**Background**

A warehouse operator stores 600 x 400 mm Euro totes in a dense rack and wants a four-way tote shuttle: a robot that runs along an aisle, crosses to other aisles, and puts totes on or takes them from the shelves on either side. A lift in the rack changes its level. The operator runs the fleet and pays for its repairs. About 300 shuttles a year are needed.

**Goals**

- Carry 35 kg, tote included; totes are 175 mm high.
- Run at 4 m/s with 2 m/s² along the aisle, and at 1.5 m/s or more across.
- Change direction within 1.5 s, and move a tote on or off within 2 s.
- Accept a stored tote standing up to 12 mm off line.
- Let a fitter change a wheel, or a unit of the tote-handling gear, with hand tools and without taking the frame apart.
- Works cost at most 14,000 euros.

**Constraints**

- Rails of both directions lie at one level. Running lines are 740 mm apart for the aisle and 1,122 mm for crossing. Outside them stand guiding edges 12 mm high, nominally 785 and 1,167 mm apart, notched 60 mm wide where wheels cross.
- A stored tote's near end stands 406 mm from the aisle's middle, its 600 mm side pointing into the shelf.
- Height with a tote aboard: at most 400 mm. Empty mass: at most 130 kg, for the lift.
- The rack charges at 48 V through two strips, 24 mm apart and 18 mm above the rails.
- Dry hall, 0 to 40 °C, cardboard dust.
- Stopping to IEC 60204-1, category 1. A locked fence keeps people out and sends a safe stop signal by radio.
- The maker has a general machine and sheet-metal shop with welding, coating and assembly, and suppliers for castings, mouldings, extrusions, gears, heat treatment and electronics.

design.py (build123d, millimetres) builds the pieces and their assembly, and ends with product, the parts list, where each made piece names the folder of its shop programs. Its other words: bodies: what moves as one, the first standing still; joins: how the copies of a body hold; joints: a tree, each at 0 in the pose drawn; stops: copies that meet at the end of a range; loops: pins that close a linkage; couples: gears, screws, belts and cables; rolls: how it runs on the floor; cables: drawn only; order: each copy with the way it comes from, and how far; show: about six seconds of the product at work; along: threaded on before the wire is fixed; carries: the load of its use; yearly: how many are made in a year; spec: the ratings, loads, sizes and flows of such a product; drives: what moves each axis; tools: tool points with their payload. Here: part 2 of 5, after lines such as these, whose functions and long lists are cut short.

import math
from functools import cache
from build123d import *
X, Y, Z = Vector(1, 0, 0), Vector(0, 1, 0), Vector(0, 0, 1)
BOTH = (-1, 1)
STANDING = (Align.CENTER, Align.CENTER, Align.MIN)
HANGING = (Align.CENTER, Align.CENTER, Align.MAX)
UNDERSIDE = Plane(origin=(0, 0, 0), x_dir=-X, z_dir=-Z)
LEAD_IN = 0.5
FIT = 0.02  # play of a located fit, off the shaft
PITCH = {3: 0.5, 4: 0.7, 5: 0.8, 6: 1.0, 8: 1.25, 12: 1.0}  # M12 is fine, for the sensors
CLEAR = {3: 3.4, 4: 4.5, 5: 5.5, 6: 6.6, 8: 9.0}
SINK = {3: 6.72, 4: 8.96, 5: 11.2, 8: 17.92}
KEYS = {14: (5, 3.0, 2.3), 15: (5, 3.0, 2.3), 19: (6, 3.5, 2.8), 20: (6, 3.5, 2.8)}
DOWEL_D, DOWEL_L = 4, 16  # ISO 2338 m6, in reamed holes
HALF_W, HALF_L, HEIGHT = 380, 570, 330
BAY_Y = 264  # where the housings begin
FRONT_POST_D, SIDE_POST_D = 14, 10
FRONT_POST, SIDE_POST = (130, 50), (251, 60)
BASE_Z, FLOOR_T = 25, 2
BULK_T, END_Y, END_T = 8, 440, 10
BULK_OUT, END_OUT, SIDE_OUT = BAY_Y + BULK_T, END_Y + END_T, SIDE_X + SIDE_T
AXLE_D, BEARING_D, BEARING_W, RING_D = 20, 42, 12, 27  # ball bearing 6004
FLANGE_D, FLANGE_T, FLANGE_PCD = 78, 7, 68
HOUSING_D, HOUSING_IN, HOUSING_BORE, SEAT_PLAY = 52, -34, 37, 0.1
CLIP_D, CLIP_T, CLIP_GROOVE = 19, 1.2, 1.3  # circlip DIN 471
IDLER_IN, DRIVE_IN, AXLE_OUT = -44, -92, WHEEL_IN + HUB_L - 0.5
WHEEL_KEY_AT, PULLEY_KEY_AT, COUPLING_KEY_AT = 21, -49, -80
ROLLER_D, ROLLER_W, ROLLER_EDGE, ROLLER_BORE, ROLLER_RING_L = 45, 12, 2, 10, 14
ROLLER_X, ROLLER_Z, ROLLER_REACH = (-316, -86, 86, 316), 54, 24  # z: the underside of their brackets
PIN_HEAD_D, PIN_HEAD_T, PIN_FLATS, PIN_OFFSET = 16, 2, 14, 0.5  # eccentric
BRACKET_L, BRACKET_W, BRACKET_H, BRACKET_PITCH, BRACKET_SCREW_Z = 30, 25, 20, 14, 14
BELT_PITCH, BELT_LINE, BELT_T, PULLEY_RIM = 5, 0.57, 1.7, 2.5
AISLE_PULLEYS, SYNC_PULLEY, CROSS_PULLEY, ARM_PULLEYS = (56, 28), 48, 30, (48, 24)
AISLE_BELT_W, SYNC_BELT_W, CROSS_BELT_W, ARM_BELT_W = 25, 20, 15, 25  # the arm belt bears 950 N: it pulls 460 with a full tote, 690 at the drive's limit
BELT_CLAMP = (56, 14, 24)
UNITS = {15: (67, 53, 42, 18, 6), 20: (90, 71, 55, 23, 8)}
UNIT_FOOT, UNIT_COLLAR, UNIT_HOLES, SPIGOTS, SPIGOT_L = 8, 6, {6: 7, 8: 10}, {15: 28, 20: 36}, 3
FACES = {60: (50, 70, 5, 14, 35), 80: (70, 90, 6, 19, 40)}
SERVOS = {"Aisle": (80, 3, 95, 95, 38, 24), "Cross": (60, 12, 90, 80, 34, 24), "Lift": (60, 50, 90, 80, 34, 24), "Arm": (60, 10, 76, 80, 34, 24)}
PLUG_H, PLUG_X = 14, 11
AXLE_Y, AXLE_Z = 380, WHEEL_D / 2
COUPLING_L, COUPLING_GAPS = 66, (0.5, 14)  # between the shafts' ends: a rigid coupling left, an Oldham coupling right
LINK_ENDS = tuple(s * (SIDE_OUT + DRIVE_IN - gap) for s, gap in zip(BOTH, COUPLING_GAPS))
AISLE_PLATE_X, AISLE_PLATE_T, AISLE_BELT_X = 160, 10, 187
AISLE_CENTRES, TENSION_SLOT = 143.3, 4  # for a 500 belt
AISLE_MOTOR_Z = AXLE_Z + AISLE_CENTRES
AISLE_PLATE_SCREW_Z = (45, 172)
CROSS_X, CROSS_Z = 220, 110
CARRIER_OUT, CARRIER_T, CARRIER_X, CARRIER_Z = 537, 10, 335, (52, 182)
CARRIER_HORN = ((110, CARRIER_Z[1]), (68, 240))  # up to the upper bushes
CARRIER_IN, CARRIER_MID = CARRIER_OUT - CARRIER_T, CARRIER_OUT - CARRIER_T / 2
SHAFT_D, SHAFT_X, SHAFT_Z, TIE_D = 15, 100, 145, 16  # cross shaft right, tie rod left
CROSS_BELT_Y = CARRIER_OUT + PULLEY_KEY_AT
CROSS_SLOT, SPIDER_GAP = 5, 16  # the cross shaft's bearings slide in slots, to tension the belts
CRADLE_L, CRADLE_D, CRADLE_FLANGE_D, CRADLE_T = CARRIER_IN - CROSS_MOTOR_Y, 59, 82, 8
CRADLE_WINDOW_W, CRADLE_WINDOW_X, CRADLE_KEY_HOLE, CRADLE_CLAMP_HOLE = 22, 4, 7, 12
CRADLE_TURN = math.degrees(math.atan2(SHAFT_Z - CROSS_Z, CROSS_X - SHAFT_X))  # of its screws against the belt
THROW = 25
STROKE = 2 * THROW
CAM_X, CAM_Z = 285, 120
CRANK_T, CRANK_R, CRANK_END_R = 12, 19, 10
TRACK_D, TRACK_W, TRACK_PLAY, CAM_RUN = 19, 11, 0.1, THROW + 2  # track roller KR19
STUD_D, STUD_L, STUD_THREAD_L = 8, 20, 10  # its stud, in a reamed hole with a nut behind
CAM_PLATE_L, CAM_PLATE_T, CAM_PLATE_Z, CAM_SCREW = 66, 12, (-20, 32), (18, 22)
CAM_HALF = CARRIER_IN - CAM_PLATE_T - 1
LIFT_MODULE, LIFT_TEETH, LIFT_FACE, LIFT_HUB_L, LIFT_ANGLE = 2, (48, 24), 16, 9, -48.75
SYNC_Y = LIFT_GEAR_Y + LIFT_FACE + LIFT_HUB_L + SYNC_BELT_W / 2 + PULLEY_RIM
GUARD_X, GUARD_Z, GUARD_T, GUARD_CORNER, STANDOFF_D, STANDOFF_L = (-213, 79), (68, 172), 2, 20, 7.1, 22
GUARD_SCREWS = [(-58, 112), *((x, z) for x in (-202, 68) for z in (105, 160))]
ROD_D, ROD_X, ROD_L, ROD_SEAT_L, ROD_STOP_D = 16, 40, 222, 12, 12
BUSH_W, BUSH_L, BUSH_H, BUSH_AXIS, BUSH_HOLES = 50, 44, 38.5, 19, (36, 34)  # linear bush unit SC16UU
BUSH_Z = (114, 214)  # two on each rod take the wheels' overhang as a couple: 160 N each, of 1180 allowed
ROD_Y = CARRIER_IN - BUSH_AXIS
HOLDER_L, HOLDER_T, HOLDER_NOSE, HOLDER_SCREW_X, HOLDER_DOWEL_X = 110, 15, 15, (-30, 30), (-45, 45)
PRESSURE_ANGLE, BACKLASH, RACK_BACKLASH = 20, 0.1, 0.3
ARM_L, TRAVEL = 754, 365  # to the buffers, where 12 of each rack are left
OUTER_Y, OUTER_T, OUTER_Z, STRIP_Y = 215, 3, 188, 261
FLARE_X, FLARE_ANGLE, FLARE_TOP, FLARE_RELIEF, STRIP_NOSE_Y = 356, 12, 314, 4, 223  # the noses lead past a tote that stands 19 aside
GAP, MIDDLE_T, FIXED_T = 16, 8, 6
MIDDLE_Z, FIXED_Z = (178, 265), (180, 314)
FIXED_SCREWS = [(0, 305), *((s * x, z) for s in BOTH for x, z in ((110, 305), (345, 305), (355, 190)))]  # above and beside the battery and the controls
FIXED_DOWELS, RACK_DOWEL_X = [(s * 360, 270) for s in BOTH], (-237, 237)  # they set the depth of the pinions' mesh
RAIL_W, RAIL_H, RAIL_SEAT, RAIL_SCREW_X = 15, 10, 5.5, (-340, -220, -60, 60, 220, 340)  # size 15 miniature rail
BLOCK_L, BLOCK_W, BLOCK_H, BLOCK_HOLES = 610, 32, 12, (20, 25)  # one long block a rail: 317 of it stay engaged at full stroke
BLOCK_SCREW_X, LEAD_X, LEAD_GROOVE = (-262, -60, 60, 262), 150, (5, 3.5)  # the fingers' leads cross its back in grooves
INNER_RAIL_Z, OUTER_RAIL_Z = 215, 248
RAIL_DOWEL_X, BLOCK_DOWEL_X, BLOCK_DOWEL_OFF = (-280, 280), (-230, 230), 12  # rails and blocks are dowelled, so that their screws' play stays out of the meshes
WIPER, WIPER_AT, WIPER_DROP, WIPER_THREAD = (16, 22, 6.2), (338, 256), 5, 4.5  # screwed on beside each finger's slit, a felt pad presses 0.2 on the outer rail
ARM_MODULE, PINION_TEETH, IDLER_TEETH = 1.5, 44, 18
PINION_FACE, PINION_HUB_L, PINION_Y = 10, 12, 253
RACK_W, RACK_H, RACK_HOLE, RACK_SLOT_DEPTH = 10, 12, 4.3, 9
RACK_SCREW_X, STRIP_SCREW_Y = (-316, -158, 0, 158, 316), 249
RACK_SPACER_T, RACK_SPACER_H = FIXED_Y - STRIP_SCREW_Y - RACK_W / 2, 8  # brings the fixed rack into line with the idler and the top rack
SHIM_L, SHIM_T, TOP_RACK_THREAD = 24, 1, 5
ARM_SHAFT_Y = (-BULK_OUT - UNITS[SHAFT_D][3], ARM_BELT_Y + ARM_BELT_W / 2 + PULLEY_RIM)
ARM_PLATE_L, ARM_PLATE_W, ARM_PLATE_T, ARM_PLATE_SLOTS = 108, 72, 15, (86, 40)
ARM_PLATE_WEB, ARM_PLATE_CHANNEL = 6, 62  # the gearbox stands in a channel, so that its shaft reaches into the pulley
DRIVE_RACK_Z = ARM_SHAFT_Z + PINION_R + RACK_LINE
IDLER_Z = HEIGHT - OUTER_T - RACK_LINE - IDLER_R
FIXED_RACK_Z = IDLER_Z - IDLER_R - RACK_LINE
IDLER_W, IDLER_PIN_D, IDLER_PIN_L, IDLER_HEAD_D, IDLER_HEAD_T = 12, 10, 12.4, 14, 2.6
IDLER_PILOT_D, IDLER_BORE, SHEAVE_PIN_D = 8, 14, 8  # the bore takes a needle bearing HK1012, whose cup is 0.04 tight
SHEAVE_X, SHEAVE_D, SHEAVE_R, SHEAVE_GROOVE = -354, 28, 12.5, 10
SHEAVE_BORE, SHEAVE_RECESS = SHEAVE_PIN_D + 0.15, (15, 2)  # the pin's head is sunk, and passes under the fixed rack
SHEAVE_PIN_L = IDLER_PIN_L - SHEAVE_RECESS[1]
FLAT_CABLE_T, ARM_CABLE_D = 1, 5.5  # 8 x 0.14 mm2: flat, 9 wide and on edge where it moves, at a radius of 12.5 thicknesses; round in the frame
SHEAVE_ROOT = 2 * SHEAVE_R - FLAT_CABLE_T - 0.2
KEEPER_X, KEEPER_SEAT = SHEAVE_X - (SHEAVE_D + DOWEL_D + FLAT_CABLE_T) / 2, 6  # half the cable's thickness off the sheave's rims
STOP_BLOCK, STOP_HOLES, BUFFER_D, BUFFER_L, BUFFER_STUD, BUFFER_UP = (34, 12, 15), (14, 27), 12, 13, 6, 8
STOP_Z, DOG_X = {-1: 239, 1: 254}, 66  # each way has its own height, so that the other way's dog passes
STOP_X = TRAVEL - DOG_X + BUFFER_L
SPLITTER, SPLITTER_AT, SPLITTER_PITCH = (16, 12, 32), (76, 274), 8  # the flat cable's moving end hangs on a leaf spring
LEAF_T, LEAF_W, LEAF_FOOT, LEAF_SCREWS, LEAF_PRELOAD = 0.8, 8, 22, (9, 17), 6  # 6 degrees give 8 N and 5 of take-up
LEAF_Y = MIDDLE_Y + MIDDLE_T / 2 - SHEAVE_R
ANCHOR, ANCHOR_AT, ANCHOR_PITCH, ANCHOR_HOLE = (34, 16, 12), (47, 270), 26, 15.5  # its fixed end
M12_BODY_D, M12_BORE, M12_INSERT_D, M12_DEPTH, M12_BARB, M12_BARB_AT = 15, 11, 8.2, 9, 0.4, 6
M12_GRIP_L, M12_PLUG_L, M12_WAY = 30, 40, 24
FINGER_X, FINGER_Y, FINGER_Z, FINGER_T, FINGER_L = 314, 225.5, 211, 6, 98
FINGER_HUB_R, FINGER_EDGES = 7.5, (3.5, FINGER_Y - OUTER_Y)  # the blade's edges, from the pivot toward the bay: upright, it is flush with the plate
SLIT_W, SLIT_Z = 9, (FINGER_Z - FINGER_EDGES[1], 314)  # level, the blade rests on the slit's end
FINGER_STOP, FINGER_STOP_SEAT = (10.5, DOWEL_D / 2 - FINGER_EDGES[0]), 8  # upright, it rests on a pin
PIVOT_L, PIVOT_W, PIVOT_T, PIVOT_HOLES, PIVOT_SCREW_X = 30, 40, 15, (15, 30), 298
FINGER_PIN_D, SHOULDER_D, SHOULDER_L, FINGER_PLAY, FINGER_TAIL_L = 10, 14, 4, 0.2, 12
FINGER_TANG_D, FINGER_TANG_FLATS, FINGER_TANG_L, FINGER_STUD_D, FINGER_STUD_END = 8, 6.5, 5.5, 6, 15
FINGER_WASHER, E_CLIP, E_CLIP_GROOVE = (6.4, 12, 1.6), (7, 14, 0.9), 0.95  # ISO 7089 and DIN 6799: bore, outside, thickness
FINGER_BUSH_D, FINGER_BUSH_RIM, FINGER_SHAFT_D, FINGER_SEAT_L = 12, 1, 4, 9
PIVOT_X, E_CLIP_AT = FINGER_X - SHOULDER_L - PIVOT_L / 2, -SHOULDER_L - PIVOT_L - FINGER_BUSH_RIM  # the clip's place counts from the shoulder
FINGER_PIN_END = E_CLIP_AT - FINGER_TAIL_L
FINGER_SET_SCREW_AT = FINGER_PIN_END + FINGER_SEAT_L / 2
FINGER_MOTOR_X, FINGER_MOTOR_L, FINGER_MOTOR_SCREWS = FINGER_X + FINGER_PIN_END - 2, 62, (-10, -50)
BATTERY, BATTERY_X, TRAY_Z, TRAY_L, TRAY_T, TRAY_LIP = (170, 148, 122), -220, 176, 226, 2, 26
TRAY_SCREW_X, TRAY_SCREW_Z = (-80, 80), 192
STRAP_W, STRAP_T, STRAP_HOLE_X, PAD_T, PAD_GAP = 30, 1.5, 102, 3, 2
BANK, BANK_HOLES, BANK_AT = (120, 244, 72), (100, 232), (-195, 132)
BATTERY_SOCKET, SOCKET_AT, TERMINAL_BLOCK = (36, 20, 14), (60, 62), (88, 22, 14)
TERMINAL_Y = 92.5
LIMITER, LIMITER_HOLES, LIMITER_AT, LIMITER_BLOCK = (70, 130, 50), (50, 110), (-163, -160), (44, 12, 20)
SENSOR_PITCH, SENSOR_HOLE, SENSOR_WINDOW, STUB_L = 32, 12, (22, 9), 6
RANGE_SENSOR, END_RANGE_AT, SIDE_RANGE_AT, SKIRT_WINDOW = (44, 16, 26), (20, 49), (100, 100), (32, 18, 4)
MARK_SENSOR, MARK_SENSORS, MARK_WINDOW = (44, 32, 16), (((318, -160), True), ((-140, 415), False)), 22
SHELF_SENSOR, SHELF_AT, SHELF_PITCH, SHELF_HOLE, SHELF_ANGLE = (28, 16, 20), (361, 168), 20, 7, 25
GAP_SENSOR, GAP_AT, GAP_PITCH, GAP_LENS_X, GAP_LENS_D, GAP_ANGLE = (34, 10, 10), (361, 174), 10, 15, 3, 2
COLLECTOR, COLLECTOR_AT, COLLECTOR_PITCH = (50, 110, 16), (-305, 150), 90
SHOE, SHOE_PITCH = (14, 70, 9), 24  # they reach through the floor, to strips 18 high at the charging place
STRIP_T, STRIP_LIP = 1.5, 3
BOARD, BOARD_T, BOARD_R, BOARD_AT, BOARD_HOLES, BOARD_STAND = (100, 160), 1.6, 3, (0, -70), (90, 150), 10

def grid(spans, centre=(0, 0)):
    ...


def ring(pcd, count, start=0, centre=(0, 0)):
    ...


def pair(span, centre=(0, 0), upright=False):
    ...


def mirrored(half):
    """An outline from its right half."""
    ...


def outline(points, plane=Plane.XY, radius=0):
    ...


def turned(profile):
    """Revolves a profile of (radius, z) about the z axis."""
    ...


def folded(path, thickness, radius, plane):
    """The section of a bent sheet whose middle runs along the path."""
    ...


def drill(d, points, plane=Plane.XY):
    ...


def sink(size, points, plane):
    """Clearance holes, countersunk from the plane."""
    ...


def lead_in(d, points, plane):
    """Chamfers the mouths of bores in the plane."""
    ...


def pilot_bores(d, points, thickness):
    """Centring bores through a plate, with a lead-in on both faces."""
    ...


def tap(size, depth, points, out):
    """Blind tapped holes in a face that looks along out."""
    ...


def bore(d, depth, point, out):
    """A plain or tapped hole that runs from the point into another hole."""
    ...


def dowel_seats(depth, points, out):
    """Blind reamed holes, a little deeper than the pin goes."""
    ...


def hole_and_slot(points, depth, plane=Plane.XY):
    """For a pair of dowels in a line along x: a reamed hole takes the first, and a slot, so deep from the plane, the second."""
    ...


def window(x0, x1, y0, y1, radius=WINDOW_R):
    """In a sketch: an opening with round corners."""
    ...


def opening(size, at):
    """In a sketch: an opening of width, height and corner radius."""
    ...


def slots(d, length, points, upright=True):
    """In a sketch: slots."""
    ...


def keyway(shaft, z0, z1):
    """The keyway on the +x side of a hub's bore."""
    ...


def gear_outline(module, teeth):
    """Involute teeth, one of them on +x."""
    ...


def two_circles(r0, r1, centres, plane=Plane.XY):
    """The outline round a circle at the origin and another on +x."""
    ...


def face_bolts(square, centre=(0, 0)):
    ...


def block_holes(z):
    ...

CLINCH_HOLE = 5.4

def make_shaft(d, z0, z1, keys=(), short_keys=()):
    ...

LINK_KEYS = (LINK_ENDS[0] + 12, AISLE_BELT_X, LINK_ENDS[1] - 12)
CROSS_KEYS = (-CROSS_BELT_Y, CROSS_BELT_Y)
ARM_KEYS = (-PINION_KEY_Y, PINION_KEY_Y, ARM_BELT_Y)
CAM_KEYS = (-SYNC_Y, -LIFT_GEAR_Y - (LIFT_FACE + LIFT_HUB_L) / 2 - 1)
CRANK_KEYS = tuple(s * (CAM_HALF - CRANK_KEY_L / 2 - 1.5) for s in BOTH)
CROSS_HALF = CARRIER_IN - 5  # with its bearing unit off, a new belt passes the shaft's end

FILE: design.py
def make_link_shaft():
    return make_shaft(AXLE_D, *LINK_ENDS, LINK_KEYS)


def make_cross_shaft():
    return make_shaft(SHAFT_D, -CROSS_HALF, CROSS_HALF, CROSS_KEYS)


def make_arm_shaft():
    return make_shaft(SHAFT_D, *ARM_SHAFT_Y, ARM_KEYS)


def make_camshaft():
    return make_shaft(AXLE_D, -CAM_HALF, CAM_HALF, CAM_KEYS, CRANK_KEYS)


def make_guide_rod():
    with BuildPart() as rod:
        Cylinder(ROD_D / 2, ROD_L, align=STANDING)
        chamfer(rod.edges().filter_by(GeomType.CIRCLE), 2 * LEAD_IN)
    return rod.part


def make_tie_rod():
    with BuildPart() as rod:
        Cylinder(TIE_D / 2, 2 * CARRIER_IN)
        for s in BOTH:
            tap(8, 18, [(0, 0, s * CARRIER_IN)], s * Z)
    return rod.part


# Aisle drive


def make_aisle_motor_plate():
    """Stands between bulkhead and end member; its slots tension the belt."""
    pilot, _, bolt, _, _ = FACES[80]
    top, motor = AISLE_MOTOR_Z + 50, (-AXLE_Y, AISLE_MOTOR_Z)
    with BuildPart() as plate:
        with BuildSketch():
            Polygon((-END_Y, BASE_Z + 5), (-BULK_OUT, BASE_Z + 5), (-BULK_OUT, 185), (-AXLE_Y + 52, top), (-END_Y, top), align=None)
            window(-SYNC_Y - 16, -BAY_Y + 10, CAM_Z - 44, CAM_Z + 44)  # the camshaft belt passes here
            slots(pilot + 0.5, TENSION_SLOT, [motor])
            slots(CLEAR[bolt], TENSION_SLOT, face_bolts(80, motor))
            window(-AXLE_Y - 35, -AXLE_Y + 30, 115, 165)
        extrude(amount=AISLE_PLATE_T)
        drill(SPIGOTS[AXLE_D] + 0.3, [(-AXLE_Y, AXLE_Z)])
        drill(8, pair(UNITS[AXLE_D][1], (-AXLE_Y, AXLE_Z)))
        for y, out in ((-END_Y, -X), (-BULK_OUT, X)):
            tap(5, 14, [(y, z, AISLE_PLATE_T / 2) for z in AISLE_PLATE_SCREW_Z], out)
    return plate.part


# Lifting frame and wheel change

CAM_PLATE_X = tuple(s * CAM_X + THROW / 2 for s in BOTH)
CAM_SCREWS = [p for x in CAM_PLATE_X for p in pair(2 * CAM_SCREW[0], (x, CAM_Z + THROW + CAM_SCREW[1]))]
BUSHES = [(s * ROD_X, z) for z in BUSH_Z for s in BOTH]
BUSH_SCREWS = [p for at in BUSHES for p in grid(BUSH_HOLES, at)]


def make_carrier():
    """Carries two cross wheels and four guide rollers; notched for the cover's posts."""
    (low, high), post = CARRIER_Z, FRONT_POST[0]
    with BuildPart() as carrier:
        with BuildSketch():
            with Locations((0, (low + high) / 2)):
                RectangleRounded(2 * CARRIER_X, high - low, 5)
            window(-62, 62, 0, 88)
            Polygon(*mirrored(CARRIER_HORN), align=None)
            window(-45, 45, 142, 186)
            slots(SPIGOTS[SHAFT_D] + 0.3, CROSS_SLOT, [(SHAFT_X, SHAFT_Z)], upright=False)
            slots(CLEAR[6], CROSS_SLOT, pair(UNITS[SHAFT_D][1], (SHAFT_X, SHAFT_Z)), upright=False)
            slots(FRONT_POST_D + 6, 2 * (FRONT_POST[1] + STROKE), [(s * post, 0) for s in BOTH])
            for s in BOTH:
                window(s * 150, s * 176, 85, 165)
                window(s * 272, s * 320, 82, 122)
        extrude(amount=CARRIER_T)
        pilot_bores(HOUSING_D, pair(2 * CROSS_X, (0, CROSS_Z)), CARRIER_T)
        for s in BOTH:
            drill(CLEAR[5], ring(FLANGE_PCD, 4, 0, (s * CROSS_X, CROSS_Z)))
        drill(CLEAR[5], BUSH_SCREWS + [p for x in ROLLER_X for p in pair(BRACKET_PITCH, (x, ROLLER_Z + BRACKET_SCREW_Z))])
        drill(CLEAR[6], CAM_SCREWS)
        drill(CLEAR[8], [(-SHAFT_X, SHAFT_Z)])
    return carrier.part


CRADLE_WINDOW_Z, SPIDER_Y = CARRIER_IN - CROSS_BELT_Y, CARRIER_OUT + DRIVE_IN - SPIDER_GAP / 2
CRADLE_CLAMP_Z = [CARRIER_IN - SPIDER_Y + s * (CARRIER_OUT + COUPLING_KEY_AT - SPIDER_Y) for s in BOTH]  # over the middle of each hub


def make_motor_cradle():
    """A bell housing: its bore centres on the wheel housing at z = 0, and on the gearbox's pilot at the other end. The belt leaves toward +x."""
    c, r, flange, seat, pilot, neck = LEAD_IN, CRADLE_D / 2, CRADLE_FLANGE_D / 2, HOUSING_D / 2, FACES[60][0] / 2, CRADLE_L - CRADLE_T
    bolts = ring(FACES[60][1], 4, CRADLE_TURN + 45)
    with BuildPart() as cradle:
        turned([(seat + c, 0), (flange, 0), (flange, CRADLE_T), (r, CRADLE_T), (r, neck), (flange, neck), (flange, CRADLE_L),
                (pilot + c, CRADLE_L), (pilot, CRADLE_L - c), (pilot, neck), (seat, neck), (seat, c)])
        with BuildSketch(Plane.XY.offset(neck)):  # the motor's flange is square, to sink past the floor
            Circle(flange + 1)
            Rectangle(SERVOS["Cross"][0], SERVOS["Cross"][0], rotation=CRADLE_TURN, mode=Mode.SUBTRACT)
        extrude(amount=CRADLE_T, mode=Mode.SUBTRACT)
        with Locations((CRADLE_WINDOW_X, 0, CRADLE_WINDOW_Z)):
            Box(r, 2 * flange, CRADLE_WINDOW_W, align=(Align.MIN, Align.CENTER, Align.CENTER), mode=Mode.SUBTRACT)
        for z in CRADLE_CLAMP_Z:
            bore(CRADLE_CLAMP_HOLE, r / 2, (r, 0, z), X)  # a key reaches the clamp screws of the coupling's two hubs through these
        for x, y in ring(FLANGE_PCD, 4, CRADLE_TURN):
            bore(CLEAR[5], CRADLE_T, (x, y, 0), -Z)
        for x, y in bolts:
            bore(CLEAR[5], CRADLE_T, (x, y, CRADLE_L), Z)
            bore(CRADLE_KEY_HOLE, CRADLE_T, (x, y, 0), -Z)  # a straight driver reaches the gearbox's screws through these
    return cradle.part


def make_crank():
    """Keyway and set screw on +x, the track roller opposite."""
    with BuildPart() as crank:
        extrude(two_circles(CRANK_R, CRANK_END_R, THROW, Plane.XY.rotated((0, 0, 180))), amount=CRANK_T)
        drill(AXLE_D, [(0, 0)])
        chamfer([e for e in crank.edges().filter_by(GeomType.CIRCLE).group_by(Axis.Z)[-1] if e.radius == AXLE_D / 2 and e.is_closed], LEAD_IN)
        keyway(AXLE_D, 0, CRANK_T)
        drill(STUD_D, [(-THROW, 0)])
        bore(5, CRANK_R - AXLE_D / 2, (CRANK_R, 0, CRANK_T / 2), X)
    return crank.part


def make_cam_plate():
    """The track roller runs in its slot, pushing and pulling."""
    low, high = CAM_PLATE_Z
    with BuildPart() as plate:
        with BuildSketch():
            with Locations((0, (low + high) / 2)):
                RectangleRounded(CAM_PLATE_L, high - low, 5)
            SlotCenterToCenter(CAM_RUN, TRACK_D + TRACK_PLAY, mode=Mode.SUBTRACT)
        extrude(amount=CAM_PLATE_T)
        drill(6, pair(2 * CAM_SCREW[0], (0, CAM_SCREW[1])))
    return plate.part


def make_rod_holder():
    """Its back (y = 0) is dowelled and bolted to the end member. The upper one is turned over, so the rods stand between two shoulders."""
    reach = ROD_Y - END_OUT
    with BuildPart() as holder:
        with BuildSketch() as plan:
            Rectangle(HOLDER_L, reach + HOLDER_NOSE, align=(Align.CENTER, Align.MIN))
            fillet(plan.vertices().group_by(Axis.Y)[-1], 10)
            window(-22, 22, 12, reach + 3)
        extrude(amount=HOLDER_T / 2, both=True)
        with Locations(*((x, y, HOLDER_T / 2) for x, y in pair(2 * ROD_X, (0, reach)))):
            CounterBoreHole(ROD_STOP_D / 2, ROD_D / 2, ROD_SEAT_L)
        lead_in(ROD_D, pair(2 * ROD_X, (0, reach)), Plane.XY.offset(HOLDER_T / 2))
        dowel_seats(DOWEL_L / 2, [(x, 0, 0) for x in HOLDER_DOWEL_X], -Y)
        tap(6, 16, [(x, 0, 0) for x in HOLDER_SCREW_X], -Y)
        for s in BOTH:
            bore(6, HOLDER_NOSE, (s * ROD_X, reach + HOLDER_NOSE, 0), Y)
    return holder.part


def make_belt_guard():
    """Stands between the camshaft belt and the cables; the tie rod sinks in its slot, and one corner is cut away for the lift pinion."""
    (left, right), (low, high) = GUARD_X, GUARD_Z
    with BuildPart() as guard:
        with BuildSketch():
            add(outline([(left + GUARD_CORNER, low), (right, low), (right, high), (left, high), (left, low + GUARD_CORNER)], radius=5))
            slots(TIE_D + 8, STROKE, [(-SHAFT_X, SHAFT_Z - THROW)])
        extrude(amount=GUARD_T)
        drill(STANDOFF_D, GUARD_SCREWS)
    return guard.part


def make_gear(module, teeth, face, hub_d, hub_l, shaft):
    """Teeth from z = 0, then the hub, with a set screw over its key."""
    length = face + hub_l
    with BuildPart() as gear:
        extrude(gear_outline(module, teeth), amount=face)
        Cylinder(hub_d / 2, length, align=STANDING)
        drill(shaft, [(0, 0)])
        chamfer([e for e in gear.edges().group_by(Axis.Z)[-1] if e.geom_type == GeomType.CIRCLE], LEAD_IN)
        keyway(shaft, 0, length)
        bore(4, (hub_d - shaft) / 2, (hub_d / 2, 0, face + hub_l / 2), X)
    return gear.part


LIFT_HUBS, PINION_HUB_D = (38, 30), 30


def make_lift_gear():
    return make_gear(LIFT_MODULE, LIFT_TEETH[0], LIFT_FACE, LIFT_HUBS[0], LIFT_HUB_L, AXLE_D)


def make_lift_pinion():
    return make_gear(LIFT_MODULE, LIFT_TEETH[1], LIFT_FACE, LIFT_HUBS[1], LIFT_HUB_L, FACES[60][3])


# Arms


def make_arm_pinion():
    return make_gear(ARM_MODULE, PINION_TEETH, PINION_FACE, PINION_HUB_D, PINION_HUB_L, SHAFT_D)


def make_arm_motor_plate():
    """A bridge on two feet; its slots tension the belt."""
    with BuildPart() as plate:
        with BuildSketch():
            RectangleRounded(ARM_PLATE_L, ARM_PLATE_W, 5)
            slots(CLEAR[5], TENSION_SLOT, grid(ARM_PLATE_SLOTS))
        extrude(amount=ARM_PLATE_T)
        with Locations((0, 0, ARM_PLATE_WEB)):
            Box(ARM_PLATE_CHANNEL, ARM_PLATE_W, ARM_PLATE_T, align=STANDING, mode=Mode.SUBTRACT)
        drill(FACES[60][0] + 0.3, [(0, 0)])
        drill(CLEAR[5], face_bolts(60))
    return plate.part


STOP_SCREWS = [(s * (STOP_X + x), z) for s, z in STOP_Z.items() for x in STOP_HOLES]
DOG_SCREWS = [(-s * (DOG_X + x), z) for s, z in STOP_Z.items() for x in STOP_HOLES]
ANCHOR_SCREWS = pair(ANCHOR_PITCH, ANCHOR_AT)
FIXED_RACK_DOWELS = [(x, FIXED_RACK_Z + RACK_HOLE) for x in RACK_DOWEL_X]
INNER_BLOCK_DOWELS = [(x, INNER_RAIL_Z - BLOCK_DOWEL_OFF) for x in BLOCK_DOWEL_X]
OUTER_BLOCK_DOWELS = [(x, OUTER_RAIL_Z + BLOCK_DOWEL_OFF) for x in BLOCK_DOWEL_X]


def make_stop_block():
    """A stop with a buffer on the fixed plate, or the dog that meets it on the middle plate."""
    with BuildPart() as block:
        Box(*STOP_BLOCK, align=(Align.MIN, Align.CENTER, Align.MIN))
        drill(5, [(x, 0) for x in STOP_HOLES])
        tap(4, BUFFER_STUD + 1.5, [(0, 0, BUFFER_UP)], -X)
    return block.part


def make_fixed_plate():
    """Its z = 0 lies on the bulkhead."""
    with BuildPart() as plate:
        with BuildSketch():
            with Locations((0, sum(FIXED_Z) / 2)):
                RectangleRounded(ARM_L, FIXED_Z[1] - FIXED_Z[0], 3)
            for s in BOTH:
                window(s * 90, s * 295, 236, 272)
                window(s * 15, s * 95, 294, HEIGHT, 5)
                window(s * 125, s * 330, 294, HEIGHT, 5)
        extrude(amount=FIXED_T)
        sink(3, block_holes(INNER_RAIL_Z) + [(-x, z) for x, z in ANCHOR_SCREWS], UNDERSIDE)
        sink(4, [(x, FIXED_RACK_Z + RACK_HOLE) for x in RACK_SCREW_X], UNDERSIDE)
        sink(5, [(-x, z) for x, z in STOP_SCREWS], UNDERSIDE)
        drill(5, FIXED_SCREWS)
        drill(DOWEL_D, FIXED_DOWELS + FIXED_RACK_DOWELS)
        hole_and_slot(INNER_BLOCK_DOWELS, FIXED_T)
        drill(ANCHOR_HOLE, [ANCHOR_AT])
        drill(14, [(-DOG_X, STOP_Z[1])])  # the home switch sees a dog's edge here when the arms are centred
    return plate.part


def make_middle_plate():
    """A rail on each face, the drive rack along its foot, the idler gear on its horn."""
    low, high = MIDDLE_Z
    with BuildPart() as plate:
        with BuildSketch():
            Polygon(*mirrored([(ARM_L / 2, low), (ARM_L / 2, high), (40, high), (10, IDLER_Z + 10)]), align=None)
        extrude(amount=MIDDLE_T)
        drill(3, [(x, z) for x in RAIL_SCREW_X for z in (INNER_RAIL_Z, OUTER_RAIL_Z)])
        drill(CLEAR[4], [(x, DRIVE_RACK_Z - RACK_HOLE) for x in RACK_SCREW_X])
        drill(DOWEL_D, [(x, DRIVE_RACK_Z - RACK_HOLE) for x in RACK_DOWEL_X])
        for z in (INNER_RAIL_Z, OUTER_RAIL_Z):
            hole_and_slot([(x, z) for x in RAIL_DOWEL_X], MIDDLE_T)
        drill(IDLER_PILOT_D, [(0, IDLER_Z)])
        sink(5, DOG_SCREWS, Plane.XY.offset(MIDDLE_T))
        tap(4, 12, [(SHEAVE_X, high, MIDDLE_T / 2)], Y)
        dowel_seats(KEEPER_SEAT, [(KEEPER_X, high, MIDDLE_T / 2)], Y)
    return plate.part


PIVOT_SCREWS = [p for s in BOTH for p in grid(PIVOT_HOLES, (s * PIVOT_SCREW_X, FINGER_Z))]
FINGER_MOTOR_HOLES = [(s * (FINGER_MOTOR_X + x), FINGER_Z) for s in BOTH for x in FINGER_MOTOR_SCREWS]
OUTER_SCREWS = block_holes(OUTER_RAIL_Z) + PIVOT_SCREWS + FINGER_MOTOR_HOLES
WIPER_SCREWS = pair(2 * WIPER_AT[0], (0, WIPER_AT[1]))
LEAF_HOLES = [(SPLITTER_AT[0] + x, LEAF_Y) for x in LEAF_SCREWS]

def make_outer_plate():
    """Its flange is the bare strip beside the tote, and covers the arm; both noses are flared."""
    y, z, nose = OUTER_Y + OUTER_T / 2, HEIGHT - OUTER_T / 2, ARM_L / 2 - 0.5
    flare = (nose - FLARE_X) * math.tan(math.radians(FLARE_ANGLE))
    with BuildPart() as plate:
        extrude(folded([(y, OUTER_Z), (y, z), (STRIP_Y, z)], OUTER_T, OUTER_T, Plane.YZ), amount=FLARE_X - FLARE_RELIEF, both=True)
        extrude(folded(mirrored([(nose, y + flare), (FLARE_X, y)]), OUTER_T, OUTER_T, Plane.XY.offset(OUTER_Z)), amount=FLARE_TOP - OUTER_Z, dir=Z)
        with Locations((0, (STRIP_NOSE_Y + STRIP_Y) / 2, z)):
            Box(ARM_L, STRIP_Y - STRIP_NOSE_Y, OUTER_T)
        with BuildSketch(Plane.XZ.offset(-y)):
            with Locations(*((s * (FINGER_X + FINGER_T / 2), sum(SLIT_Z) / 2) for s in BOTH)):
                RectangleRounded(SLIT_W, SLIT_Z[1] - SLIT_Z[0], 1)
        extrude(amount=OUTER_T, both=True, mode=Mode.SUBTRACT)
        drill(CLEAR[3], OUTER_SCREWS, Plane.XZ)
        drill(CLEAR[4], WIPER_SCREWS, Plane.XZ)
        hole_and_slot(OUTER_BLOCK_DOWELS, OUTER_T, Plane.XZ.offset(-OUTER_Y - OUTER_T))
        drill(CLEAR[3], [(x, STRIP_SCREW_Y) for x in RACK_SCREW_X])
        drill(3, LEAF_HOLES)
    return plate.part


def make_cable_spring():
    """Its foot is screwed under the strip; the splitter hangs on its tip, and it keeps the flat cable taut."""
    half, drop = LEAF_T / 2, HEIGHT - OUTER_T - SPLITTER_AT[1]
    with BuildPart() as leaf:
        extrude(folded([(LEAF_FOOT, -half), (half, -half), (half, -drop - SPLITTER[0] / 2)], LEAF_T, 4 * LEAF_T, Plane.XZ), amount=LEAF_W / 2, both=True)
        drill(CLEAR[3], [(x, 0) for x in LEAF_SCREWS])
        drill(CLEAR[3], pair(SPLITTER_PITCH, (0, -drop), upright=True), Plane.YZ)
    return leaf.part


RACK_GAPS = 2 * round(ARM_L / 2 / (math.pi * ARM_MODULE)) + 1


def rack_outline(height):
    """Back on z = 0, teeth up, a gap in the middle and half a gap at each end."""
    pitch, lean, line = math.pi * ARM_MODULE, math.tan(math.radians(PRESSURE_ANGLE)), height - ARM_MODULE
    root, half = line - 1.25 * ARM_MODULE, lambda z: pitch / 4 + RACK_BACKLASH / 2 + (z - line) * lean
    gaps = [(k - RACK_GAPS // 2) * pitch for k in range(RACK_GAPS)]
    teeth = [p for x in reversed(gaps) for p in ((x + half(height), height), (x + half(root), root), (x - half(root), root), (x - half(height), height))]
    return outline([(-ARM_L / 2, 0), (ARM_L / 2, 0), (ARM_L / 2, root), *teeth[2:-2], (-ARM_L / 2, root)], Plane.XZ)


def make_rack():
    """Its +y side lies on the plate, or on the spacer."""
    with BuildPart() as rack:
        extrude(rack_outline(RACK_H), amount=RACK_W / 2, both=True)
        drill(4, [(x, RACK_HOLE) for x in RACK_SCREW_X], Plane.XZ)
        hole_and_slot([(x, RACK_HOLE) for x in RACK_DOWEL_X], RACK_SLOT_DEPTH, Plane.XZ.offset(-RACK_W / 2))
    return rack.part


def make_rack_spacer():
    """It ends below the roots of the rack's teeth; screws and dowels pass through it with room."""
    with BuildPart() as spacer:
        Box(ARM_L, RACK_SPACER_T, RACK_SPACER_H)
        drill(CLEAR[4], [(x, 0) for x in RACK_SCREW_X + RACK_DOWEL_X], Plane.XZ)
    return spacer.part


def make_top_rack():
    """Lower than the other racks by its shims."""
    with BuildPart() as rack:
        extrude(rack_outline(RACK_H - SHIM_T), amount=RACK_W / 2, both=True)
        tap(3, TOP_RACK_THREAD, [(x, 0, 0) for x in RACK_SCREW_X], -Z)
    return rack.part


def make_rack_shim():
    with BuildPart() as shim:
        with BuildSketch():
            RectangleRounded(SHIM_L, RACK_W, 2)
        extrude(amount=SHIM_T)
        drill(CLEAR[3], [(0, 0)])
    return shim.part


def make_idler_gear():
    """Case-hardened and greased; both racks bear on it with their whole width, at 410 MPa under the rated 200 N."""
    with BuildPart() as gear:
        extrude(gear_outline(ARM_MODULE, IDLER_TEETH), amount=IDLER_W)
        drill(IDLER_BORE, [(0, 0)])
        chamfer([e for e in gear.edges().group_by(Axis.Z)[-1] if e.is_closed], 0.3)
    return gear.part


def make_idler_pin():
    """Case-hardened and ground, as the needles' race; its pilot in the middle plate takes the push of both racks."""
    r, pilot, foot, top = (IDLER_PIN_D - FIT / 2) / 2, (IDLER_PILOT_D - FIT) / 2, 0.3 - MIDDLE_T, IDLER_PIN_L + IDLER_HEAD_T
    with BuildPart() as pin:
        turned([(0, foot), (pilot - 0.3, foot), (pilot, foot + 0.3), (pilot, 0), (r, 0), (r, IDLER_PIN_L), (IDLER_HEAD_D / 2, IDLER_PIN_L), (IDLER_HEAD_D / 2, top), (0, top)])
        tap(4, 10, [(0, 0, foot)], -Z)
    return pin.part


def make_sheave_pin():
    r, top = (SHEAVE_PIN_D - 2 * FIT) / 2, SHEAVE_PIN_L + IDLER_HEAD_T
    with BuildPart() as pin:
        turned([(0, 0), (r - 0.3, 0), (r, 0.3), (r, SHEAVE_PIN_L), (IDLER_HEAD_D / 2, SHEAVE_PIN_L), (IDLER_HEAD_D / 2, top), (0, top)])
        sink(4, [(0, 0)], Plane.XY.offset(top))
    return pin.part


def make_sheave():
    """The arm's flat cable turns round it, and so keeps its length."""
    r, root, low, high = SHEAVE_BORE / 2, SHEAVE_ROOT / 2, (IDLER_W - SHEAVE_GROOVE) / 2, (IDLER_W + SHEAVE_GROOVE) / 2
    with BuildPart() as sheave:
        turned([(r, 0), (SHEAVE_D / 2, 0), (SHEAVE_D / 2, low), (root, low), (root, high), (SHEAVE_D / 2, high), (SHEAVE_D / 2, IDLER_W), (r, IDLER_W)])
        bore(*SHEAVE_RECESS, (0, 0, IDLER_W), Z)
    return sheave.part


def make_finger():
    """The blade stands along +y, beside the pivot; two flats carry the torque."""
    near, far = FINGER_EDGES
    with BuildPart() as finger:
        with BuildSketch():
            Circle(FINGER_HUB_R)
            with Locations((-far / 2, 0)):
                RectangleRounded(far + 0.01, 2 * FINGER_HUB_R - 1, 3)
            with Locations((-(near + far) / 2, FINGER_L / 2)):
                SlotOverall(FINGER_L, far - near, rotation=90)
        extrude(amount=FINGER_T)
        with BuildSketch():
            Circle(FINGER_TANG_D / 2 + 0.1)
            Rectangle(2 * FINGER_TANG_D, FINGER_TANG_FLATS + 0.1, mode=Mode.INTERSECT)
        extrude(amount=FINGER_T, mode=Mode.SUBTRACT)
    return finger.part


def make_finger_pin():
    """The finger is clamped on its shoulder, at z = 0. A clip behind the bush takes the finger's pull, and the motor's shaft plugs into the tail."""
    c, r, shoulder, tang, stud = LEAD_IN, (FINGER_PIN_D - 2 * FIT) / 2, SHOULDER_D / 2, FINGER_TANG_D / 2, FINGER_STUD_D / 2
    back, groove, start = FINGER_PLAY - SHOULDER_L, E_CLIP_AT - E_CLIP_GROOVE, 0.75 * PITCH[FINGER_STUD_D]
    with BuildPart() as pin:
        turned([(0, FINGER_PIN_END), (r - c, FINGER_PIN_END), (r, FINGER_PIN_END + c), (r, groove), (E_CLIP[0] / 2, groove), (E_CLIP[0] / 2, E_CLIP_AT), (r, E_CLIP_AT),
                (r, back), (shoulder, back), (shoulder, 0), (tang, 0), (tang, FINGER_TANG_L - c), (tang - c, FINGER_TANG_L), (stud, FINGER_TANG_L),
                (stud, FINGER_STUD_END - start), (stud - start, FINGER_STUD_END), (0, FINGER_STUD_END)])
        with Locations(*((0, s * (FINGER_TANG_FLATS + FINGER_TANG_D) / 2, 0) for s in BOTH)):
            Box(2 * FINGER_TANG_D, FINGER_TANG_D, FINGER_TANG_L, align=STANDING, mode=Mode.SUBTRACT)
        bore(FINGER_SHAFT_D, FINGER_SEAT_L, (0, 0, FINGER_PIN_END), -Z)
        bore(FINGER_SHAFT_D - 0.2, FINGER_SEAT_L + 1, (0, 0, FINGER_PIN_END), -Z)
        bore(3, FINGER_PIN_D / 2, (0, FINGER_PIN_D / 2, FINGER_SET_SCREW_AT), Y)
    return pin.part


def make_pivot_block():
    """Bore along z; its -y face is screwed to the outer plate."""
    with BuildPart() as block:
        Box(PIVOT_W, PIVOT_T, PIVOT_L)
        drill(FINGER_BUSH_D, [(0, 0)])
        chamfer(block.edges().filter_by(GeomType.CIRCLE).sort_by(Axis.Z)[0], LEAD_IN)
        tap(3, 8, [(x, -PIVOT_T / 2, z) for z, x in grid(PIVOT_HOLES, (PIVOT_SCREW_X - PIVOT_X, 0))], -Y)
        dowel_seats(FINGER_STOP_SEAT, [(s * FINGER_STOP[0], FINGER_STOP[1], PIVOT_L / 2) for s in BOTH], Z)  # the stop pin takes the upper one
    return block.part


# Energy store and board


def make_battery_tray():
    y, z = (END_Y - BULK_OUT - TRAY_T) / 2, TRAY_T / 2
    with BuildPart() as tray:
        extrude(folded([(-y, TRAY_LIP), (-y, z), (y, z), (y, TRAY_LIP)], TRAY_T, TRAY_T, Plane.YZ), amount=TRAY_L / 2, both=True)
        drill(CLEAR[5], [(x, TRAY_SCREW_Z - TRAY_Z) for x in TRAY_SCREW_X], Plane.XZ)
        drill(CLINCH_HOLE, pair(2 * STRAP_HOLE_X))
    return tray.part


def make_battery_strap():
    x, low, high = BATTERY[0] / 2 + 0.5 + STRAP_T / 2, STRAP_T / 2, BATTERY[2] + PAD_GAP + STRAP_T / 2
    with BuildPart() as strap:
        extrude(folded([(-TRAY_L / 2, low), (-x, low), (-x, high), (x, high), (x, low), (TRAY_L / 2, low)], STRAP_T, STRAP_T, Plane.XZ), amount=STRAP_W / 2, both=True)
        drill(CLEAR[4], pair(2 * STRAP_HOLE_X))
    return strap.part


def make_interface_board():
    with BuildPart() as board:
        with BuildSketch():
            RectangleRounded(*BOARD, BOARD_R)
        extrude(amount=BOARD_T)
        drill(3.2, grid(BOARD_HOLES))
    return board.part


# Bought parts

HEADS = {"Cap screw": {3: (5.5, 3), 4: (7, 4), 5: (8.5, 5), 6: (10, 6), 8: (13, 8)}, "Button screw": {3: (5.7, 1.65), 4: (7.6, 2.2), 5: (9.5, 2.75), 6: (10.5, 3.3)}}
SOCKETS = {3: 2, 4: 2.5, 5: 3, 6: 4, 8: 5}
STANDARDS = {"Cap screw": "ISO4762", "Button screw": "ISO7380", "Flat screw": "ISO10642", "Set screw": "ISO4026"}


def make_screw(kind, size, length):
    r = size / 2
    if kind == "Flat screw":
        top, head = 0, [(r, r - SINK[size] / 2), (SINK[size] / 2, 0)]
    elif kind == "Set screw":
        top, head = 0, [(r, 0)]
    else:
        d, top = HEADS[kind][size]
        head = [(r, 0), (d / 2, 0), *([(d / 2, top)] if kind == "Cap screw" else [(d / 2, 0.15 * top), (0.45 * d, 0.4 * top), (0.25 * d, top)])]
    with BuildPart() as screw:
        turned([(0, -length), (r, -length), *head, (0, top)])
        with BuildSketch(Plane.XY.offset(top)):
            RegularPolygon(SOCKETS[size] / (2.5 if kind == "Set screw" else 2), 6, major_radius=False)
        extrude(amount=-0.4 * size, mode=Mode.SUBTRACT)
    return screw.part


def make_ring(inside, outside, length, z0=0):
    with BuildPart() as part:
        turned([(inside / 2, z0), (outside / 2, z0), (outside / 2, z0 + length), (inside / 2, z0 + length)])
    return part.part


def make_stack(*steps, hole=0):
    """Round steps of (diameter, from, to)."""
    with BuildPart() as part:
        for d, z0, z1 in steps:
            with Locations((0, 0, z0)):
                Cylinder(d / 2, z1 - z0, align=STANDING)
        if hole:
            drill(hole, [(0, 0)])
    return part.part


def make_nut(flats, height, thread):
    with BuildPart() as nut:
        with BuildSketch():
            RegularPolygon(flats / 2, 6, major_radius=False)
            Circle(thread / 2, mode=Mode.SUBTRACT)
        extrude(amount=height)
    return nut.part


def make_dowel():
    with BuildPart() as pin:
        Cylinder(DOWEL_D / 2, DOWEL_L, align=STANDING)
        chamfer(pin.edges().filter_by(GeomType.CIRCLE), 0.4)
    return pin.part


def make_e_clip():
    """Open toward +x."""
    with BuildPart() as clip:
        add(make_ring(*E_CLIP))
        Box(E_CLIP[1], 0.85 * E_CLIP[0], 3 * E_CLIP[2], align=(Align.MIN, Align.CENTER, Align.CENTER), mode=Mode.SUBTRACT)
    return clip.part


def make_edge_strip(width, height, radius):
    """A channel that lines an opening in a bulkhead."""
    grown = lambda by: (width + 2 * by, height + 2 * by, radius + by)
    with BuildPart() as strip:
        with BuildSketch():
            RectangleRounded(*grown(STRIP_LIP))
            opening(grown(-STRIP_T), (0, 0))
        extrude(amount=BULK_T / 2 + STRIP_T, both=True)
        with BuildSketch():
            RectangleRounded(*grown(2 * STRIP_LIP))
            opening(grown(0), (0, 0))
        extrude(amount=BULK_T / 2, both=True, mode=Mode.SUBTRACT)
    return strip.part


def make_key(shaft, length):
    """Drawn about its shaft's axis."""
    width, depth, _ = KEYS[shaft]
    with BuildPart() as key:
        with BuildSketch(Plane.YZ.offset(shaft / 2 - depth)):
            SlotOverall(length, width, rotation=90)
        extrude(amount=width)
    return key.part


def make_circlip():
    with BuildPart() as clip:
        add(make_ring(CLIP_D, CLIP_D + 6, CLIP_T))
        Box(CLIP_D, 2, 3 * CLIP_T, align=(Align.MIN, Align.CENTER, Align.CENTER), mode=Mode.SUBTRACT)
    return clip.part


def make_roller_tyre():
    with BuildPart() as tyre:
        add(make_ring(PIN_HEAD_D, ROLLER_D, ROLLER_W, (ROLLER_RING_L - ROLLER_W) / 2))
        fillet(tyre.edges().filter_by(GeomType.CIRCLE).group_by(SortBy.RADIUS)[-1], ROLLER_EDGE)
    return tyre.part


def make_unit_housing(shaft):
    length, span, width, height, bolt = UNITS[shaft]
    with BuildPart() as housing:
        for turn in (0, 180):
            extrude(two_circles(width / 2, (length - span) / 2, span / 2, Plane.XY.rotated((0, 0, turn))), amount=UNIT_FOOT)
        Cylinder(span / 2 - bolt - 2, height - UNIT_COLLAR, align=STANDING)
        Cylinder((SPIGOTS[shaft] - FIT) / 2, SPIGOT_L, align=HANGING)
        drill(shaft + 8, [(0, 0)])
        drill(UNIT_HOLES[bolt], pair(span))
    return housing.part


def make_unit_insert(shaft):
    """The inner ring, with a set screw in its collar."""
    height = UNITS[shaft][3]
    with BuildPart() as insert:
        add(make_ring(shaft, shaft + 8, height - 1, 1))
        bore(4, 6, (shaft / 2 + 5, 0, height - UNIT_COLLAR / 2), X)
    return insert.part


def pulley_radius(teeth):
    return teeth * BELT_PITCH / (2 * math.pi) - BELT_LINE


def make_pulley(teeth, belt, shaft, flanged=True):
    """With a keyway and a set screw over it; z = 0 is the belt's middle."""
    r, half = pulley_radius(teeth), belt / 2 + PULLEY_RIM
    with BuildPart() as pulley:
        with BuildSketch():
            Circle(r)
            with PolarLocations(r - 0.6, teeth):
                Circle(1.5, mode=Mode.SUBTRACT)
        extrude(amount=half, both=True)
        if flanged:
            with Locations(*((0, 0, s * (half - 0.75)) for s in BOTH)):
                Cylinder(r + 3, 1.5)
        drill(shaft, [(0, 0)])
        keyway(shaft, -half, half)
        bore(4, r - shaft / 2, (r + 1, 0, 0), X)
    return pulley.part


def make_belt(teeth, centres, width):
    """Round a pulley at the origin and another on +x; its teeth are left off"""
    r0, r1 = (pulley_radius(t) for t in teeth)
    with BuildPart() as belt:
        extrude(two_circles(r0 + BELT_T, r1 + BELT_T, centres), amount=width / 2, both=True)
        extrude(two_circles(r0, r1, centres), amount=width / 2, both=True, mode=Mode.SUBTRACT)
    return belt.part


def make_camshaft_belt():
    """An open belt: a clamp with a draw screw joins and tensions it, and has room to travel with it."""
    with BuildPart() as belt:
        add(make_belt((SYNC_PULLEY, SYNC_PULLEY), 2 * CAM_X, SYNC_BELT_W))
        with Locations((CAM_X - SYNC_PULLEY * BELT_PITCH / 4, -pulley_radius(SYNC_PULLEY) - BELT_T / 2)):
            Box(*BELT_CLAMP)
    return belt.part


def make_coupling(d, bores, gap):
    """A clamp hub for each shaft; the gap between the shafts' ends lies about z = 0."""
    half = COUPLING_L / 2
    with BuildPart() as coupling:
        Cylinder(d / 2, COUPLING_L)
        add(make_ring(d - 4, d + 1, 4, -2), mode=Mode.SUBTRACT)
        for s, shaft in zip(BOTH, bores):
            bore(shaft, half - gap / 2, (0, 0, s * half), s * Z)
            keyway(shaft, *sorted((s * gap / 2, s * half)))
    return coupling.part


def servo_ends(name):
    """Where gearbox, stator, brake and encoder end, behind the mounting face."""
    lengths = SERVOS[name][2:]
    return [-sum(lengths[: k + 1]) for k in range(4)]


def servo_case(square, z0, z1, corner):
    with BuildSketch(Plane.XY.offset(z0)) as sketch:
        Rectangle(square, square)
        chamfer(sketch.vertices(), corner)
    extrude(sketch.sketch, amount=z1 - z0)


def servo_plug(square, side, z):
    """A keyed right-angle plug on the +y side; its cable leaves to the rear."""
    with Locations((side * PLUG_X, square / 2, z)):
        Box(16, PLUG_H, 20, align=(Align.CENTER, Align.MIN, Align.MIN))


def make_gearbox(name):
    square, back = SERVOS[name][0], servo_ends(name)[0]
    pilot, _, bolt, shaft, _ = FACES[square]
    with BuildPart() as case:
        servo_case(square, -12, 0, 3)
        Cylinder(square / 2 - 1, -back, align=HANGING)
        servo_case(square, back, back + 24, 3)
        Cylinder((pilot - FIT) / 2, 3, align=STANDING)
        chamfer(case.edges().sort_by(Axis.Z)[-1], LEAD_IN)
        drill(shaft + 3, [(0, 0)])
        bore(square - 14, -back - 24, (0, 0, -16), Z)
        for p in face_bolts(square):
            bore(bolt, 12, (*p, 0), Z)
    return case.part


def make_output(name):
    """Planet carrier and keyed output shaft."""
    square, back = SERVOS[name][0], servo_ends(name)[0]
    shaft, length = FACES[square][3:]
    with BuildPart() as output:
        add(make_stack((square - 16, back + 30, -16.5), (shaft + 3, -17, 3), (shaft, 3, length)))
        chamfer(output.edges().sort_by(Axis.Z)[-1], LEAD_IN)
        with Locations((0, 0, length - 13.5)):
            add(make_key(shaft, 25))
    return output.part


def make_stator(name):
    square, (front, back, _, _) = SERVOS[name][0], servo_ends(name)
    with BuildPart() as stator:
        servo_case(square, back, front, 9)
        servo_plug(square, -1, back + 2)
        bore(12.1, front - back, (0, 0, front), Z)
        bore(0.55 * square + 1, front - back - 16, (0, 0, front - 8), Z)
    return stator.part


def make_rotor(name):
    """Rotor with the sun wheel on its shaft."""
    square, (front, back, brake, _) = SERVOS[name][0], servo_ends(name)
    return make_stack((12, brake - 6, front + 29.5), (0.55 * square, back + 10, front - 10), (20, front + 12, front + 29.5))


def make_brake(name):
    square, (_, front, back, _) = SERVOS[name][0], servo_ends(name)
    with BuildPart() as brake:
        servo_case(square - 2, back, front, 9)
        bore(12.1, front - back, (0, 0, front), Z)
    return brake.part


def make_encoder(name):
    square, (_, _, front, back) = SERVOS[name][0], servo_ends(name)
    with BuildPart() as encoder:
        servo_case(square, back, front, 12)
        servo_plug(square, 1, back + 2)
        bore(13, 8, (0, 0, front), Z)
    return encoder.part


def make_linear_bush():
    """Rod along z; its -y face is screwed to the carrier."""
    with BuildPart() as bush:
        with Locations((0, BUSH_H / 2 - BUSH_AXIS, 0)):
            Box(BUSH_W, BUSH_H, BUSH_L)
        chamfer(bush.edges().filter_by(Axis.Z).group_by(Axis.Y)[-1], 6)
        drill(ROD_D + 0.04, [(0, 0)])
        for x, z in grid(BUSH_HOLES):
            bore(5, 13, (x, -BUSH_AXIS, z), -Y)
    return bush.part


def make_arm_rail():
    """Its ends are chamfered, and run along the liners of its block."""
    with BuildPart() as rail:
        Box(ARM_L, RAIL_W, RAIL_H, align=STANDING)
        chamfer([e for e in rail.edges() if abs(e.center().X) > ARM_L / 4 and e.center().Z > 1], 2 * LEAD_IN)
        with Locations(*((0, s * RAIL_W / 2, 6.5) for s in BOTH)):
            Box(ARM_L, 3, 2.5, mode=Mode.SUBTRACT)
        with Locations(*((x, 0, RAIL_H) for x in RAIL_SCREW_X)):
            CounterBoreHole(CLEAR[3] / 2, 3, RAIL_H - RAIL_SEAT)
        drill(DOWEL_D, [(x, 0) for x in RAIL_DOWEL_X])
    return rail.part


def make_slide_block():
    """Drawn on its rail, which never leaves its continuous liners."""
    play = 0.05
    with BuildPart() as block:
        with Locations((0, 0, GAP)):
            Box(BLOCK_L, BLOCK_W, BLOCK_H, align=HANGING)
        Box(BLOCK_L, RAIL_W + 2 * play, RAIL_H + play, align=STANDING, mode=Mode.SUBTRACT)
        with BuildSketch(Plane.XZ) as tongue:
            with Locations((0, 6.5)):
                Rectangle(BLOCK_L, 2.5 - 2 * play)
            chamfer(tongue.vertices(), LEAD_IN)
        for s in BOTH:
            extrude(Pos(0, s * RAIL_W / 2) * tongue.sketch, amount=1.5 - play, both=True)
        with Locations(*((s * LEAD_X, 0, GAP) for s in BOTH)):
            Box(LEAD_GROOVE[0], BLOCK_W, LEAD_GROOVE[1], align=HANGING, mode=Mode.SUBTRACT)
        for p in block_holes(0):
            bore(3, 5.5, (*p, GAP), Z)
        drill(DOWEL_D, [(x, BLOCK_DOWEL_OFF) for x in BLOCK_DOWEL_X])
    return block.part


def make_rail_wiper():
    """Its back lies on z = 0; its bevelled ends ride up on the rail."""
    with BuildPart() as wiper:
        with Locations((0, WIPER_DROP)):
            Box(*WIPER, align=STANDING)
        chamfer(wiper.edges().group_by(Axis.Z)[-1].filter_by(Axis.Y), 2)
        bore(4, WIPER_THREAD, (0, 0, 0), -Z)
    return wiper.part


def make_finger_motor():
    """Shaft along +z; its -y side is screwed to the outer plate."""
    with BuildPart() as motor:
        Box(24, PIVOT_T, FINGER_MOTOR_L, align=HANGING)
        chamfer(motor.edges().filter_by(Axis.Z).group_by(Axis.Y)[-1], 3)
        bore(FINGER_SHAFT_D, 6, (0, 0, 0), Z)
        for z in FINGER_MOTOR_SCREWS:
            bore(3, 4.5, (0, -PIVOT_T / 2, z), -Y)
    return motor.part


def make_finger_shaft():
    with BuildPart() as shaft:
        add(make_stack((FINGER_SHAFT_D - FIT, -6, 10)))
        with Locations((0, FINGER_SHAFT_D / 2, 6)):
            Box(FINGER_SHAFT_D, 1, 8, mode=Mode.SUBTRACT)
    return shaft.part


def make_case(size, holes=(), thread=0, stub=0):
    """A plain case on z = 0, tapped from below, with a plug that goes through the wall."""
    with BuildPart() as case:
        Box(*size, align=STANDING)
        chamfer(case.edges().filter_by(Axis.Z), 2)
        for p in holes:
            bore(thread, 8, (*p, 0), -Z)
        if stub:
            Cylinder(stub / 2, STUB_L, align=HANGING)
    return case.part


def make_cable_anchor():
    """Its socket's nose stands in the fixed plate: a keyed insert, and a groove for the plug's latches."""
    with BuildPart() as anchor:
        add(make_case(ANCHOR, pair(ANCHOR_PITCH), 3))
        Cylinder(M12_BODY_D / 2, FIXED_T, align=HANGING)
        add(make_ring(M12_INSERT_D, M12_BORE, M12_DEPTH, -FIXED_T), mode=Mode.SUBTRACT)
        add(make_ring(M12_INSERT_D, M12_BORE + 2 * M12_BARB + 0.1, M12_DEPTH - M12_BARB_AT, M12_BARB_AT - FIXED_T), mode=Mode.SUBTRACT)
        with Locations((M12_INSERT_D / 2, 0, -FIXED_T)):
            Cylinder(0.8, M12_DEPTH, align=STANDING, mode=Mode.SUBTRACT)
    return anchor.part


def make_arm_plug():
    """Its grip stands on z = 0, its keyed nose with two latches hangs below; a pull on the grip lifts them."""
    inside, outside, tip, hook = M12_INSERT_D / 2 + 0.5, M12_BORE / 2 - 0.05, 0.5 - M12_DEPTH, -M12_BARB_AT - 0.05
    with BuildPart() as plug:
        turned([(inside, 0), (inside, tip), (outside - 0.2, tip), (M12_BORE / 2 + M12_BARB, hook), (outside, hook), (outside, 0)])
        with Locations(*pair(M12_BORE / 2)):
            Box(0.6, M12_BODY_D, M12_DEPTH, align=HANGING, mode=Mode.SUBTRACT)
        with Locations(*pair(M12_BORE / 2 + M12_BODY_D)):
            Box(M12_BODY_D, M12_BODY_D, M12_DEPTH, align=HANGING, mode=Mode.SUBTRACT)
        add(make_stack((M12_BODY_D, 0, M12_GRIP_L), (ARM_CABLE_D + 3.5, M12_GRIP_L, M12_PLUG_L)))
        for z in range(M12_GRIP_L // 2, M12_GRIP_L, 4):
            add(make_ring(M12_BODY_D - 1.5, M12_BODY_D + 1, 1.5, z), mode=Mode.SUBTRACT)
        with Locations((M12_INSERT_D / 2, 0, 0)):
            Cylinder(0.7, -tip, align=HANGING)
    return plug.part


def make_range_sensor():
    """Its back lies on the wall, its window looks along +z."""
    with BuildPart() as sensor:
        add(make_case(RANGE_SENSOR, pair(SENSOR_PITCH), 3, SENSOR_HOLE - 2))
        with Locations((0, 0, RANGE_SENSOR[2])):
            Box(*SENSOR_WINDOW, 1, mode=Mode.SUBTRACT)
    return sensor.part


def make_mark_sensor():
    """Its window looks down, its plug stands on top."""
    with BuildPart() as sensor:
        add(make_case(MARK_SENSOR, pair(SENSOR_PITCH), 3))
        Cylinder(MARK_WINDOW / 2 - 3, 1, mode=Mode.SUBTRACT)
        with Locations((0, 0, MARK_SENSOR[2])):
            Cylinder(SENSOR_HOLE / 2 - 1, STUB_L, align=STANDING)
    return sensor.part


def make_shelf_sensor():
    """Its window is the slanted face at its +x end."""
    (length, width, depth), start = SHELF_SENSOR, 8
    lean = (depth - start) * math.tan(math.radians(SHELF_ANGLE))
    with BuildPart() as sensor:
        add(make_case(SHELF_SENSOR, pair(SHELF_PITCH), 3, SHELF_HOLE - 1))
        extrude(outline([(length / 2, start), (length / 2, depth), (length / 2 - lean, depth)], Plane.XZ), amount=width, both=True, mode=Mode.SUBTRACT)
    return sensor.part


def make_gap_sensor():
    """Its lens, at the +x end, looks along +z and a little outward; its lead leaves at the other end."""
    with BuildPart() as sensor:
        add(make_case(GAP_SENSOR, pair(GAP_PITCH), 3))
        with Locations(Pos(GAP_LENS_X, 0, GAP_SENSOR[2]) * Rot(0, GAP_ANGLE, 0)):
            Cylinder(GAP_LENS_D / 2, 2, mode=Mode.SUBTRACT)
    return sensor.part


def make_collector():
    with BuildPart() as collector:
        add(make_case(COLLECTOR, pair(COLLECTOR_PITCH, upright=True), 4))
        with Locations(*pair(SHOE_PITCH)):
            Box(*SHOE, align=HANGING)
        chamfer(collector.edges().group_by(Axis.Z)[0].filter_by(Axis.X), 4)
    return collector.part


BARREL_TAIL = 22


def make_barrel_sensor(nose):
    """M12 x 1, with its lock nut on z = 0 and its nose toward -z."""
    with BuildPart() as sensor:
        add(make_stack((12, -nose, 10), (10, 10, BARREL_TAIL)))
        with BuildSketch():
            RegularPolygon(8.5, 6, major_radius=False)
        extrude(amount=4)
    return sensor.part


def make_capacitor_bank():
    """A closed case round cells, links and relay, with a block of shrouded plugs at each end."""
    with BuildPart() as bank:
        add(make_case(BANK, grid(BANK_HOLES), 4))
        with Locations(*((0, s * TERMINAL_Y, BANK[2]) for s in BOTH)):
            Box(*TERMINAL_BLOCK, align=STANDING)
    return bank.part


def make_charge_limiter():
    """A ribbed case, with a block of shrouded plugs at each end."""
    with BuildPart() as limiter:
        add(make_case(LIMITER, grid(LIMITER_HOLES), 4))
        with Locations((0, 0, LIMITER[2])), GridLocations(7, 1, 9, 1):
            Box(4, LIMITER[1], 20, mode=Mode.SUBTRACT)
        with Locations(*((0, s * (LIMITER[1] + LIMITER_BLOCK[1]) / 2, LIMITER[2] / 2) for s in BOTH)):
            Box(*LIMITER_BLOCK)
    return limiter.part


def make_battery():
    with BuildPart() as battery:
        Box(*BATTERY, align=STANDING)
        fillet(battery.edges().filter_by(Axis.Z), 6)
        with Locations((*SOCKET_AT, BATTERY[2])):
            Box(*BATTERY_SOCKET, align=STANDING)
        with Locations(*((0, s * (STRAP_W + 4.4) / 2, BATTERY[2]) for s in BOTH)):
            Box(BATTERY[0] - 20, 4, 5, align=STANDING)  # ribs keep the strap in its place
    return battery.part
